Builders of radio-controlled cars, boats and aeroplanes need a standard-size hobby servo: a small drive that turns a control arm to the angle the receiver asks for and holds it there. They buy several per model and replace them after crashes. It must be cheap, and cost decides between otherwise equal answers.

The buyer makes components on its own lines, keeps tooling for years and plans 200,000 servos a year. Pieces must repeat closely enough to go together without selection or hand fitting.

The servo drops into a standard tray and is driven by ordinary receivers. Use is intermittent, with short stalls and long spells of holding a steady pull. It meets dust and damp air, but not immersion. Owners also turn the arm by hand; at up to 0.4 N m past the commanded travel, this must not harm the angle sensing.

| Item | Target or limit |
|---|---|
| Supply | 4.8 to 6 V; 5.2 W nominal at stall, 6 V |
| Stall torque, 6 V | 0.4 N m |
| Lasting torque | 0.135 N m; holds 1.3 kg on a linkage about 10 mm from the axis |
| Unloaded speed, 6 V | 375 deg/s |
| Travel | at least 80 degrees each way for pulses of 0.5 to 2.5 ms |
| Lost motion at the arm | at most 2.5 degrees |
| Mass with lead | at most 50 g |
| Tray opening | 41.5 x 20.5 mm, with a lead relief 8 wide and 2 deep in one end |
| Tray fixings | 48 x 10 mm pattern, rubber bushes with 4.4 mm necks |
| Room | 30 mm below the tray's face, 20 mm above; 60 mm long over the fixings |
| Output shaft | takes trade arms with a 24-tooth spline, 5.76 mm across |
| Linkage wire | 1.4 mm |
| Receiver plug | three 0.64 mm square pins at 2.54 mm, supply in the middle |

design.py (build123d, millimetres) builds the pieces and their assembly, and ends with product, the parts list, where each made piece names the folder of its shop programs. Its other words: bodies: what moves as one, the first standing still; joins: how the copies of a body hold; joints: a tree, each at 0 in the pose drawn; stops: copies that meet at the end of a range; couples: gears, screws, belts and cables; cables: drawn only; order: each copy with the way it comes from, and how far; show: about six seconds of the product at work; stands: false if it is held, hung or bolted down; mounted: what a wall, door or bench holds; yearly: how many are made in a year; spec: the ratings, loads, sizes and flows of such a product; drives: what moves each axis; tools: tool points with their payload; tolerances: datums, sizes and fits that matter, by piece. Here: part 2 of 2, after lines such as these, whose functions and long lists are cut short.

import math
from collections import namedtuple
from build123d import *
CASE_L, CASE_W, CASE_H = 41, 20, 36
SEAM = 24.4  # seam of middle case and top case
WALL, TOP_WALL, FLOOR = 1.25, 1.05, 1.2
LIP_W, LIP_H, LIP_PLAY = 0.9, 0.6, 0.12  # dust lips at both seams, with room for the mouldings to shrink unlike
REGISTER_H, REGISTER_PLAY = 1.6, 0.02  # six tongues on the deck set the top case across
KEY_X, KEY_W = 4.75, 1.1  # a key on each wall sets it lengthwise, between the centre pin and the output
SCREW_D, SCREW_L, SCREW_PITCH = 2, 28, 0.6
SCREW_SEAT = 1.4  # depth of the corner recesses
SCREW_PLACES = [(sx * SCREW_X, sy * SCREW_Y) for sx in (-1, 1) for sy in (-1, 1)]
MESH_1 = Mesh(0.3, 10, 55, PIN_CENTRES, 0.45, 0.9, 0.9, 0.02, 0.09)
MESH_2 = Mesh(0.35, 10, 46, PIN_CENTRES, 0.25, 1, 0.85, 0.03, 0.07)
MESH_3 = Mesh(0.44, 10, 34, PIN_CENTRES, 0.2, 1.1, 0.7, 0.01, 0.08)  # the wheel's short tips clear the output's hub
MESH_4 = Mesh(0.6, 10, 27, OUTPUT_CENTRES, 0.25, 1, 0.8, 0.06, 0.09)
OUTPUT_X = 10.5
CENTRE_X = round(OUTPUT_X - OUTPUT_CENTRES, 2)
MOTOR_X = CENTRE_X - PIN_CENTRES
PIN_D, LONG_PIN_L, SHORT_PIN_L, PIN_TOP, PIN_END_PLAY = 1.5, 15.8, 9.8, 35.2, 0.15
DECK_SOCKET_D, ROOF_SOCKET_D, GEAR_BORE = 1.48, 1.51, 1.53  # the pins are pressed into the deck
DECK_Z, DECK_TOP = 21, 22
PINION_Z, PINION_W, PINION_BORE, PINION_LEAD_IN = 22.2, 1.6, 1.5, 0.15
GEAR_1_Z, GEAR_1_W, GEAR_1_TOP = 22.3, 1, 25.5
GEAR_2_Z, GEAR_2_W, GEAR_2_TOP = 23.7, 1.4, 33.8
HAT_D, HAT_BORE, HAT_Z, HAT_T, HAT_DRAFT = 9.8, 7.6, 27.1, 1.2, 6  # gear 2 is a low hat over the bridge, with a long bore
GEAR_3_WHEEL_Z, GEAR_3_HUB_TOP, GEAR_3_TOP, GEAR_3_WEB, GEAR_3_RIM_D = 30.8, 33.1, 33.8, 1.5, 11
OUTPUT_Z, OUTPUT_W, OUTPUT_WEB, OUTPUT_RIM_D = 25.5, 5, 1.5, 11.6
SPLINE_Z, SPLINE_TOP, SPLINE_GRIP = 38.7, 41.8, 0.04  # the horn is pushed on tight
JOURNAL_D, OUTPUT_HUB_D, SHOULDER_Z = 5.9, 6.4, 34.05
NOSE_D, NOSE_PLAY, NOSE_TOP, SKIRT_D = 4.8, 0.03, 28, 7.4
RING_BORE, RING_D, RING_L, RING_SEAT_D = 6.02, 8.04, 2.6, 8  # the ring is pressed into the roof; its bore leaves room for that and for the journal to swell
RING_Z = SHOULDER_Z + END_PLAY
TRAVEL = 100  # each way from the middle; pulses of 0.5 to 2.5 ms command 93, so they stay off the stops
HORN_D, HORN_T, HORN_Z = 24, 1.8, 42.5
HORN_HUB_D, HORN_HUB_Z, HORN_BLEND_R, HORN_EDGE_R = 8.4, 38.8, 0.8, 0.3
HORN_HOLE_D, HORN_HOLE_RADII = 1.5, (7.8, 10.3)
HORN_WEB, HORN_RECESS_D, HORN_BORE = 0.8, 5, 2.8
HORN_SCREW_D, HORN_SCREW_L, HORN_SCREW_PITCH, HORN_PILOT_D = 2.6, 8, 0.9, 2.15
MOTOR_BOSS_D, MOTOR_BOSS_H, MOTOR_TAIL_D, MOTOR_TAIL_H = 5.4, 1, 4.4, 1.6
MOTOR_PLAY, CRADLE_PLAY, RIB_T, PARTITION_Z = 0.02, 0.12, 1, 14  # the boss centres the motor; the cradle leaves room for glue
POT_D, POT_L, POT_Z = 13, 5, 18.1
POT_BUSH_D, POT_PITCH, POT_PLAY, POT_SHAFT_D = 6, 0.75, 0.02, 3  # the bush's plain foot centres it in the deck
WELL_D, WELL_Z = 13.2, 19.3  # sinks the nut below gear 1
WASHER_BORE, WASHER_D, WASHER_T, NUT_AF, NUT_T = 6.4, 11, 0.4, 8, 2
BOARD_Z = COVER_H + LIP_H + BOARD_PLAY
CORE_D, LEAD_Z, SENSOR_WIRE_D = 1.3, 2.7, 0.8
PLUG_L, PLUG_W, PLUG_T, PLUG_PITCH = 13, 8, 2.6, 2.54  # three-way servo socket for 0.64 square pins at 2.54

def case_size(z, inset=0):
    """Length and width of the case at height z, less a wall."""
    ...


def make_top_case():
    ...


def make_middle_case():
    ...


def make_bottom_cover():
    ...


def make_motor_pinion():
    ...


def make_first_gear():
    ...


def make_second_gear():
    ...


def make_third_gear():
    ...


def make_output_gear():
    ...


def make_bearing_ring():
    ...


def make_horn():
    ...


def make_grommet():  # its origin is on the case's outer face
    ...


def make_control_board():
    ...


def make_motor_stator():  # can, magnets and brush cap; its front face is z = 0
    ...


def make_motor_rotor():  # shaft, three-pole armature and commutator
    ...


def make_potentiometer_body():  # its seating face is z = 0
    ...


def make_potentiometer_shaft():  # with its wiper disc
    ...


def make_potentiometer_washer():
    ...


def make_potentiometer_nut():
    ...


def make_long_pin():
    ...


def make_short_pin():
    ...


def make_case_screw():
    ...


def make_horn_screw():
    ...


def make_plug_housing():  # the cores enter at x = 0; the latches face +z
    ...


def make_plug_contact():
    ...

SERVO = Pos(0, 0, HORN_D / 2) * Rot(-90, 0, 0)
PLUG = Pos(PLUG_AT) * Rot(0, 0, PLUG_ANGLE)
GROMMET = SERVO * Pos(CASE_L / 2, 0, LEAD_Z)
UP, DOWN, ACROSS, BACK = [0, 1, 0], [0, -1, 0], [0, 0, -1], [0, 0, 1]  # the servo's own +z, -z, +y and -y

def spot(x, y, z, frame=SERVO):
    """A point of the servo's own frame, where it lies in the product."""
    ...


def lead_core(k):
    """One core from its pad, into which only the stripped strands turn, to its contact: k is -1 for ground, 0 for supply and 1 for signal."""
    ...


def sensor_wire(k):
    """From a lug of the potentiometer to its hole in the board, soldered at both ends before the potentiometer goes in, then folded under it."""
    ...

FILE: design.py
if __name__ == "__main__":
    case_screw, contact = make_case_screw(), make_plug_contact()
    assembly = Compound(children=[
        SERVO * make_middle_case(),  # Middle case-1
        SERVO * make_top_case(),  # Top case-1
        SERVO * make_bottom_cover(),  # Bottom cover-1
        *[SERVO * Pos(x, y, SCREW_SEAT) * Rot(180, 0, 0) * case_screw for x, y in SCREW_PLACES],  # Case screw
        SERVO * Pos(MOTOR_X, 0, DECK_Z) * make_motor_stator(),  # Motor stator-1
        SERVO * Pos(MOTOR_X, 0, DECK_Z) * make_motor_rotor(),  # Motor rotor-1
        SERVO * Pos(MOTOR_X, 0, PINION_Z) * Rot(0, 0, 180 / MESH_1.pinion) * make_motor_pinion(),  # Motor pinion-1
        SERVO * Pos(CENTRE_X, 0, PIN_TOP - LONG_PIN_L) * make_long_pin(),  # Long pin-1
        SERVO * Pos(MOTOR_X, 0, PIN_TOP - SHORT_PIN_L) * make_short_pin(),  # Short pin-1
        SERVO * Pos(CENTRE_X, 0, GEAR_1_Z) * make_first_gear(),  # First gear-1
        SERVO * Pos(MOTOR_X, 0, GEAR_2_Z) * make_second_gear(),  # Second gear-1
        SERVO * Pos(CENTRE_X, 0, GEAR_1_TOP) * make_third_gear(),  # Third gear-1
        SERVO * Pos(OUTPUT_X, 0, OUTPUT_Z) * make_output_gear(),  # Output gear-1
        SERVO * Pos(OUTPUT_X, 0, RING_Z) * make_bearing_ring(),  # Bearing ring-1
        SERVO * Pos(OUTPUT_X, 0, POT_Z) * make_potentiometer_body(),  # Potentiometer body-1
        SERVO * Pos(OUTPUT_X, 0, POT_Z) * make_potentiometer_shaft(),  # Potentiometer shaft-1
        SERVO * Pos(OUTPUT_X, 0, WELL_Z) * make_potentiometer_washer(),  # Potentiometer washer-1
        SERVO * Pos(OUTPUT_X, 0, WELL_Z + WASHER_T) * make_potentiometer_nut(),  # Potentiometer nut-1
        SERVO * Pos(0, 0, BOARD_Z) * make_control_board(),  # Control board-1
        SERVO * Pos(OUTPUT_X, 0, HORN_HUB_Z) * make_horn(),  # Horn-1
        SERVO * Pos(OUTPUT_X, 0, SPLINE_TOP + HORN_WEB) * make_horn_screw(),  # Horn screw-1
        GROMMET * make_grommet(),  # Grommet-1
        PLUG * make_plug_housing(),  # Plug housing-1
        *[PLUG * Pos(0, k * PLUG_PITCH, 0) * contact for k in (-1, 0, 1)],  # Plug contact
    ])

MOTOR = "brushed DC motor 16 x 16, three poles, 6 V, 16700 rpm, stall 2.5 mN m at 0.89 A, knurled shaft 1.5"
POTENTIOMETER = "servo potentiometer 13 mm, 5k linear, 220 deg, M6 bush with plain nose 4.8, flatted shaft 3"
SERVO_PLUG = "servo plug, 3-way female, 2.54 mm pitch, crimp contacts 3 A"
SCREWS = [f"Case screw-{n}" for n in (1, 2, 3, 4)]
CONTACTS = [f"Plug contact-{n}" for n in (1, 2, 3)]
SEAT_POSITION, REGISTER_PLACE = 0.06, 0.02
BORE_BAND, SHAFT_BAND, PRESS_BAND = [0, 0.03], [-0.03, 0], [-0.015, 0.015]
REGISTER_Y, REGISTER_Z = case_size(SEAM, TOP_WALL)[1] / 2, SEAM + REGISTER_H / 2
ROD_HOLE = spot(OUTPUT_X + HORN_HOLE_RADII[1], 0, HORN_Z + HORN_T / 2)

product = {
    "name": "Standard RC servo",
    "yearly": 200000,
    "pieces": {
        "Top case": {"folder": "top_case", "material": "ABS", "finish": "#24292a plastic"},
        "Middle case": {"folder": "middle_case", "material": "ABS", "finish": "#24292a plastic"},
        "Bottom cover": {"folder": "bottom_cover", "material": "ABS", "finish": "#24292a plastic"},
        "Motor pinion": {"folder": "motor_pinion", "material": "brass C360", "finish": "brass"},
        "First gear": {"folder": "first_gear", "material": "PA6", "finish": "white plastic"},
        "Second gear": {"folder": "second_gear", "material": "PA6", "finish": "white plastic"},
        "Third gear": {"folder": "third_gear", "material": "PA6", "finish": "white plastic"},
        "Output gear": {"folder": "output_gear", "material": "PA6", "finish": "white plastic"},
        "Bearing ring": {"folder": "bearing_ring", "material": "acetal (POM)", "finish": "white plastic"},
        "Horn": {"folder": "horn", "material": "acetal (POM)", "finish": "black plastic"},
        "Grommet": {"folder": "grommet", "material": "rubber EPDM", "finish": "black rubber"},
        "Control board": {"folder": "control_board", "material": "FR4", "finish": "green plastic"},
        "Motor stator": {"bought": MOTOR, "material": "steel", "finish": "zinc steel", "grams": 12},
        "Motor rotor": {"bought": MOTOR, "material": "steel", "finish": "copper", "grams": 4.9},
        "Potentiometer body": {"bought": POTENTIOMETER, "material": "brass", "finish": "nickel", "grams": 2.6, "threads": [{"male": True, "d": POT_BUSH_D, "pitch": POT_PITCH, "from": [0, 0, WELL_Z - POT_Z], "to": [0, 0, DECK_TOP - POT_Z]}]},
        "Potentiometer shaft": {"bought": POTENTIOMETER, "material": "brass", "finish": "brass", "grams": 1},
        "Potentiometer washer": {"bought": "thin internal-tooth lock washer for M6 panel bushes, 6.4 x 11 x 0.4, 0.8 over the teeth", "material": "spring steel", "finish": "zinc steel", "grams": 0.17},
        "Potentiometer nut": {"bought": "thin panel nut M6x0.75, hexagon 8, 2 thick, brass", "material": "brass", "finish": "nickel", "grams": 0.52, "threads": [{"male": False, "d": POT_BUSH_D, "pitch": POT_PITCH, "from": [0, 0, 0], "to": [0, 0, NUT_T]}]},
        "Long pin": {"bought": "hardened and ground needle roller 1.5 x 15.8, DIN 5402-3", "material": "hardened steel, 60 HRC", "finish": "ground steel", "grams": 0.22},
        "Short pin": {"bought": "hardened and ground needle roller 1.5 x 9.8, DIN 5402-3", "material": "hardened steel, 60 HRC", "finish": "ground steel", "grams": 0.14},
        "Case screw": {"bought": "pan head tapping screw for plastics 2 x 28, cross recess PH0, nickel plated", "material": "steel", "finish": "nickel", "grams": 0.65, "threads": [{"male": True, "d": SCREW_D, "pitch": -SCREW_PITCH, "from": [0, 0, 8 - SCREW_L], "to": [0, 0, -SCREW_L]}]},
        "Horn screw": {"bought": "pan head tapping screw for plastics 2.6 x 8, blunt point, head 4.5 x 1.7, cross recess PH1", "material": "steel", "finish": "zinc steel", "grams": 0.42, "threads": [{"male": True, "d": HORN_SCREW_D, "pitch": -HORN_SCREW_PITCH, "from": [0, 0, 0], "to": [0, 0, -HORN_SCREW_L]}]},
        "Plug housing": {"bought": SERVO_PLUG, "material": "PBT", "finish": "black plastic", "grams": 0.25},
        "Plug contact": {"bought": SERVO_PLUG, "material": "phosphor bronze", "finish": "nickel", "grams": 0.08},
    },
    "bodies": {
        "case": ["Middle case-1"],
        "output": ["Output gear-1", "Potentiometer shaft-1", "Horn-1", "Horn screw-1"],
        "third gear": ["Third gear-1"],
        "second gear": ["Second gear-1"],
        "first gear": ["First gear-1"],
        "rotor": ["Motor rotor-1", "Motor pinion-1"],
    },
    # The output gear is pushed onto the potentiometer's flats and pulls off by hand, so it has no join
    "joins": [
        ["Motor pinion-1", "Motor rotor-1", "press"],
        ["Long pin-1", "Middle case-1", "press"],
        ["Short pin-1", "Middle case-1", "press"],
        ["Bearing ring-1", "Top case-1", "press"],
        ["Horn-1", "Output gear-1", "press"],
        ["Motor stator-1", "Middle case-1", "glue"],  # one spot
        ["Motor stator-1", "Control board-1", "solder"],
    ],
    "joints": [
        {"name": "output", "type": "hinge", "on": "case", "moves": "output", "at": spot(OUTPUT_X, 0, RING_Z + RING_L / 2), "axis": UP, "range": [-TRAVEL, TRAVEL]},
        {"name": "third gear", "type": "hinge", "on": "case", "moves": "third gear", "at": spot(CENTRE_X, 0, GEAR_3_WHEEL_Z), "axis": UP},
        {"name": "second gear", "type": "hinge", "on": "case", "moves": "second gear", "at": spot(MOTOR_X, 0, GEAR_3_WHEEL_Z), "axis": UP},
        {"name": "first gear", "type": "hinge", "on": "case", "moves": "first gear", "at": spot(CENTRE_X, 0, GEAR_1_Z + GEAR_1_W), "axis": UP},
        {"name": "rotor", "type": "hinge", "on": "case", "moves": "rotor", "at": spot(MOTOR_X, 0, DECK_Z), "axis": UP},
    ],
    "stops": [{"joint": "output", "at": end, "between": ["Output gear-1", "Top case-1"]} for end in (-TRAVEL, TRAVEL)],
    # Teeth, pins and bearing ring run in silicone grease
    "couples": [
        {"follows": "third gear", "drive": "output", "ratio": -MESH_4.wheel / MESH_4.pinion, "between": ["Third gear-1", "Output gear-1"]},
        {"follows": "second gear", "drive": "third gear", "ratio": -MESH_3.wheel / MESH_3.pinion, "between": ["Second gear-1", "Third gear-1"]},
        {"follows": "first gear", "drive": "second gear", "ratio": -MESH_2.wheel / MESH_2.pinion, "between": ["First gear-1", "Second gear-1"]},
        {"follows": "rotor", "drive": "first gear", "ratio": -MESH_1.wheel / MESH_1.pinion, "between": ["Motor pinion-1", "First gear-1"]},
    ],
    "drives": [{"joint": "output", "by": ["Motor stator-1", "Motor rotor-1"], "rated": 0.135, "peak": 0.4, "speed": 375, "brake": False}],
    "tools": [{"on": "Horn-1", "at": ROD_HOLE, "payload_kg": 1.3}],
    # Supply: one rail of 4.8 to 6 V from the receiver, 8 mA idle and 0.87 A stalled, by the red and black cores (25 AWG, 3 A contacts) to J1
    # Command: pulses of 0.5 to 2.5 ms every 20 ms, by the yellow core to the input of the servo amplifier U1
    # Motor: the bridge Q1 to Q4 (4 A), switched by U1; the motor's two tags are soldered into the board at M1
    # Potentiometer: fed by U1's regulator; red and green wires to its track ends and yellow to its wiper, at RV1
    # There is no brake, fan or stop button: the motor stops when the pulses or the supply do
    "cables": [
        *[{"d": CORE_D, "finish": finish, "through": lead_core(k)} for k, finish in ((-1, "black plastic"), (0, "#c8202c plastic"), (1, "#e0a818 plastic"))],
        *[{"d": SENSOR_WIRE_D, "finish": finish, "through": sensor_wire(k)} for k, finish in ((-1, "green plastic"), (0, "yellow plastic"), (1, "red plastic"))],
    ],
    "order": [
        {"put": ["Middle case-1"]},
        {"put": ["Potentiometer body-1", "Potentiometer shaft-1"], "from": DOWN, "travel": 35},
        {"put": ["Potentiometer washer-1"], "from": UP, "travel": 15},
        {"put": ["Potentiometer nut-1"], "from": UP, "travel": 15},
        {"group": "motor", "steps": [{"put": ["Motor stator-1", "Motor rotor-1"]}, {"put": ["Motor pinion-1"], "from": UP, "travel": 6}]},
        {"put": ["@motor"], "from": DOWN, "travel": 28},
        {"put": ["Control board-1"], "from": DOWN, "travel": 10},
        {"put": ["Grommet-1"], "from": DOWN, "travel": 10},  # it is threaded on the lead before that is soldered, and comes with the board
        {"put": ["First gear-1"], "path": [[0.3, 0, 0], [0, 12, 0]]},
        {"put": ["Long pin-1", "Short pin-1"], "from": UP, "travel": 15},
        {"put": ["Second gear-1"], "from": UP, "travel": 15},
        {"put": ["Output gear-1"], "from": UP, "travel": 15},
        {"put": ["Third gear-1"], "from": UP, "travel": 18},
        {"group": "roof", "steps": [{"put": ["Top case-1"]}, {"put": ["Bearing ring-1"], "from": DOWN, "travel": 15}]},
        {"put": ["@roof"], "from": UP, "travel": 22},
        {"put": ["Bottom cover-1"], "from": DOWN, "travel": 10},
        {"put": SCREWS, "from": DOWN, "travel": 32},
        {"put": ["Horn-1"], "from": UP, "travel": 8},
        {"put": ["Horn screw-1"], "from": UP, "travel": 12},
        {"put": ["Plug housing-1", *CONTACTS], "from": [0, 0, 1], "travel": 10},
    ],
    "show": [
        {"move": {"output": 60}, "seconds": 1},
        {"move": {"output": -60}, "seconds": 1.5},
        {"move": {"output": 90}, "seconds": 1.5},
        {"move": {"output": -90}, "seconds": 1.5},
        {"move": {"output": 0}, "seconds": 1},
    ],
    # Precision cavities hold the pin sockets, the register, the seats of motor and potentiometer, the gears' bores and the output's bearings closer than a moulding usually is
    "tolerances": {
        "Middle case": {"datums": [[0, CASE_W / 2 - 0.6, SEAM], [CENTRE_X, 0, DECK_Z]], "features": [
            {"at": [CENTRE_X, 0, DECK_Z], "d": DECK_SOCKET_D, "size": PRESS_BAND, "position": SEAT_POSITION},
            {"at": [MOTOR_X, 0, HAT_Z - 1], "d": DECK_SOCKET_D, "size": PRESS_BAND, "position": SEAT_POSITION},
            {"at": [MOTOR_X, 0, DECK_TOP - 0.4], "d": MOTOR_BOSS_D + 2 * MOTOR_PLAY, "size": BORE_BAND, "position": SEAT_POSITION},
            {"at": [OUTPUT_X, 0, WELL_Z - 0.6], "d": POT_BUSH_D + 2 * POT_PLAY, "size": BORE_BAND, "position": SEAT_POSITION},
            *[{"at": [KEY_X + 1.5, side * (REGISTER_Y - REGISTER_PLAY), REGISTER_Z], "place": REGISTER_PLACE} for side in (-1, 1)],
            *[{"at": [KEY_X + side * (KEY_W / 2 + REGISTER_PLAY), REGISTER_Y - LIP_W / 2, REGISTER_Z], "place": REGISTER_PLACE} for side in (-1, 1)]]},
        "Top case": {"datums": [[0, CASE_W / 2 - 0.6, SEAM], [CENTRE_X, 0, PIN_TOP - 0.5]], "features": [
            {"at": [CENTRE_X, 0, PIN_TOP - 0.5], "d": ROOF_SOCKET_D, "size": BORE_BAND, "position": SEAT_POSITION},
            {"at": [MOTOR_X, 0, PIN_TOP - 0.5], "d": ROOF_SOCKET_D, "size": BORE_BAND, "position": SEAT_POSITION},
            {"at": [OUTPUT_X, 0, RING_Z + RING_L - 1], "d": RING_SEAT_D, "size": PRESS_BAND, "position": SEAT_POSITION},
            *[{"at": [KEY_X + 1.5, side * REGISTER_Y, REGISTER_Z], "place": REGISTER_PLACE} for side in (-1, 1)],
            *[{"at": [KEY_X + side * KEY_W / 2, REGISTER_Y - LIP_W / 2, REGISTER_Z], "place": REGISTER_PLACE} for side in (-1, 1)]]},
        **{name: {"features": [{"at": [GEAR_BORE / 2, 0, z], "size": BORE_BAND}]} for name, z in (("First gear", 2), ("Second gear", 6), ("Third gear", 3))},
        "Motor pinion": {"features": [{"at": [PINION_BORE / 2, 0, PINION_W / 2], "size": BORE_BAND}]},
        "Bearing ring": {"features": [{"at": [d / 2, 0, RING_L / 2], "size": band} for d, band in ((RING_BORE, BORE_BAND), (RING_D, PRESS_BAND))]},
        "Output gear": {"features": [
            {"at": [JOURNAL_D / 2, 0, RING_Z - OUTPUT_Z + 0.5], "size": SHAFT_BAND},
            {"at": [(NOSE_D + NOSE_PLAY) / 2, 0, (NOSE_TOP - OUTPUT_Z) / 2], "size": BORE_BAND}]},
    },
    "stands": False,
    "mounted": ["Top case-1"],
    "spec": {"grams": 45, "volts": 6, "watts": 5.2, "loads": [{"joint": "output", "newton_metres": 0.4}]},
}
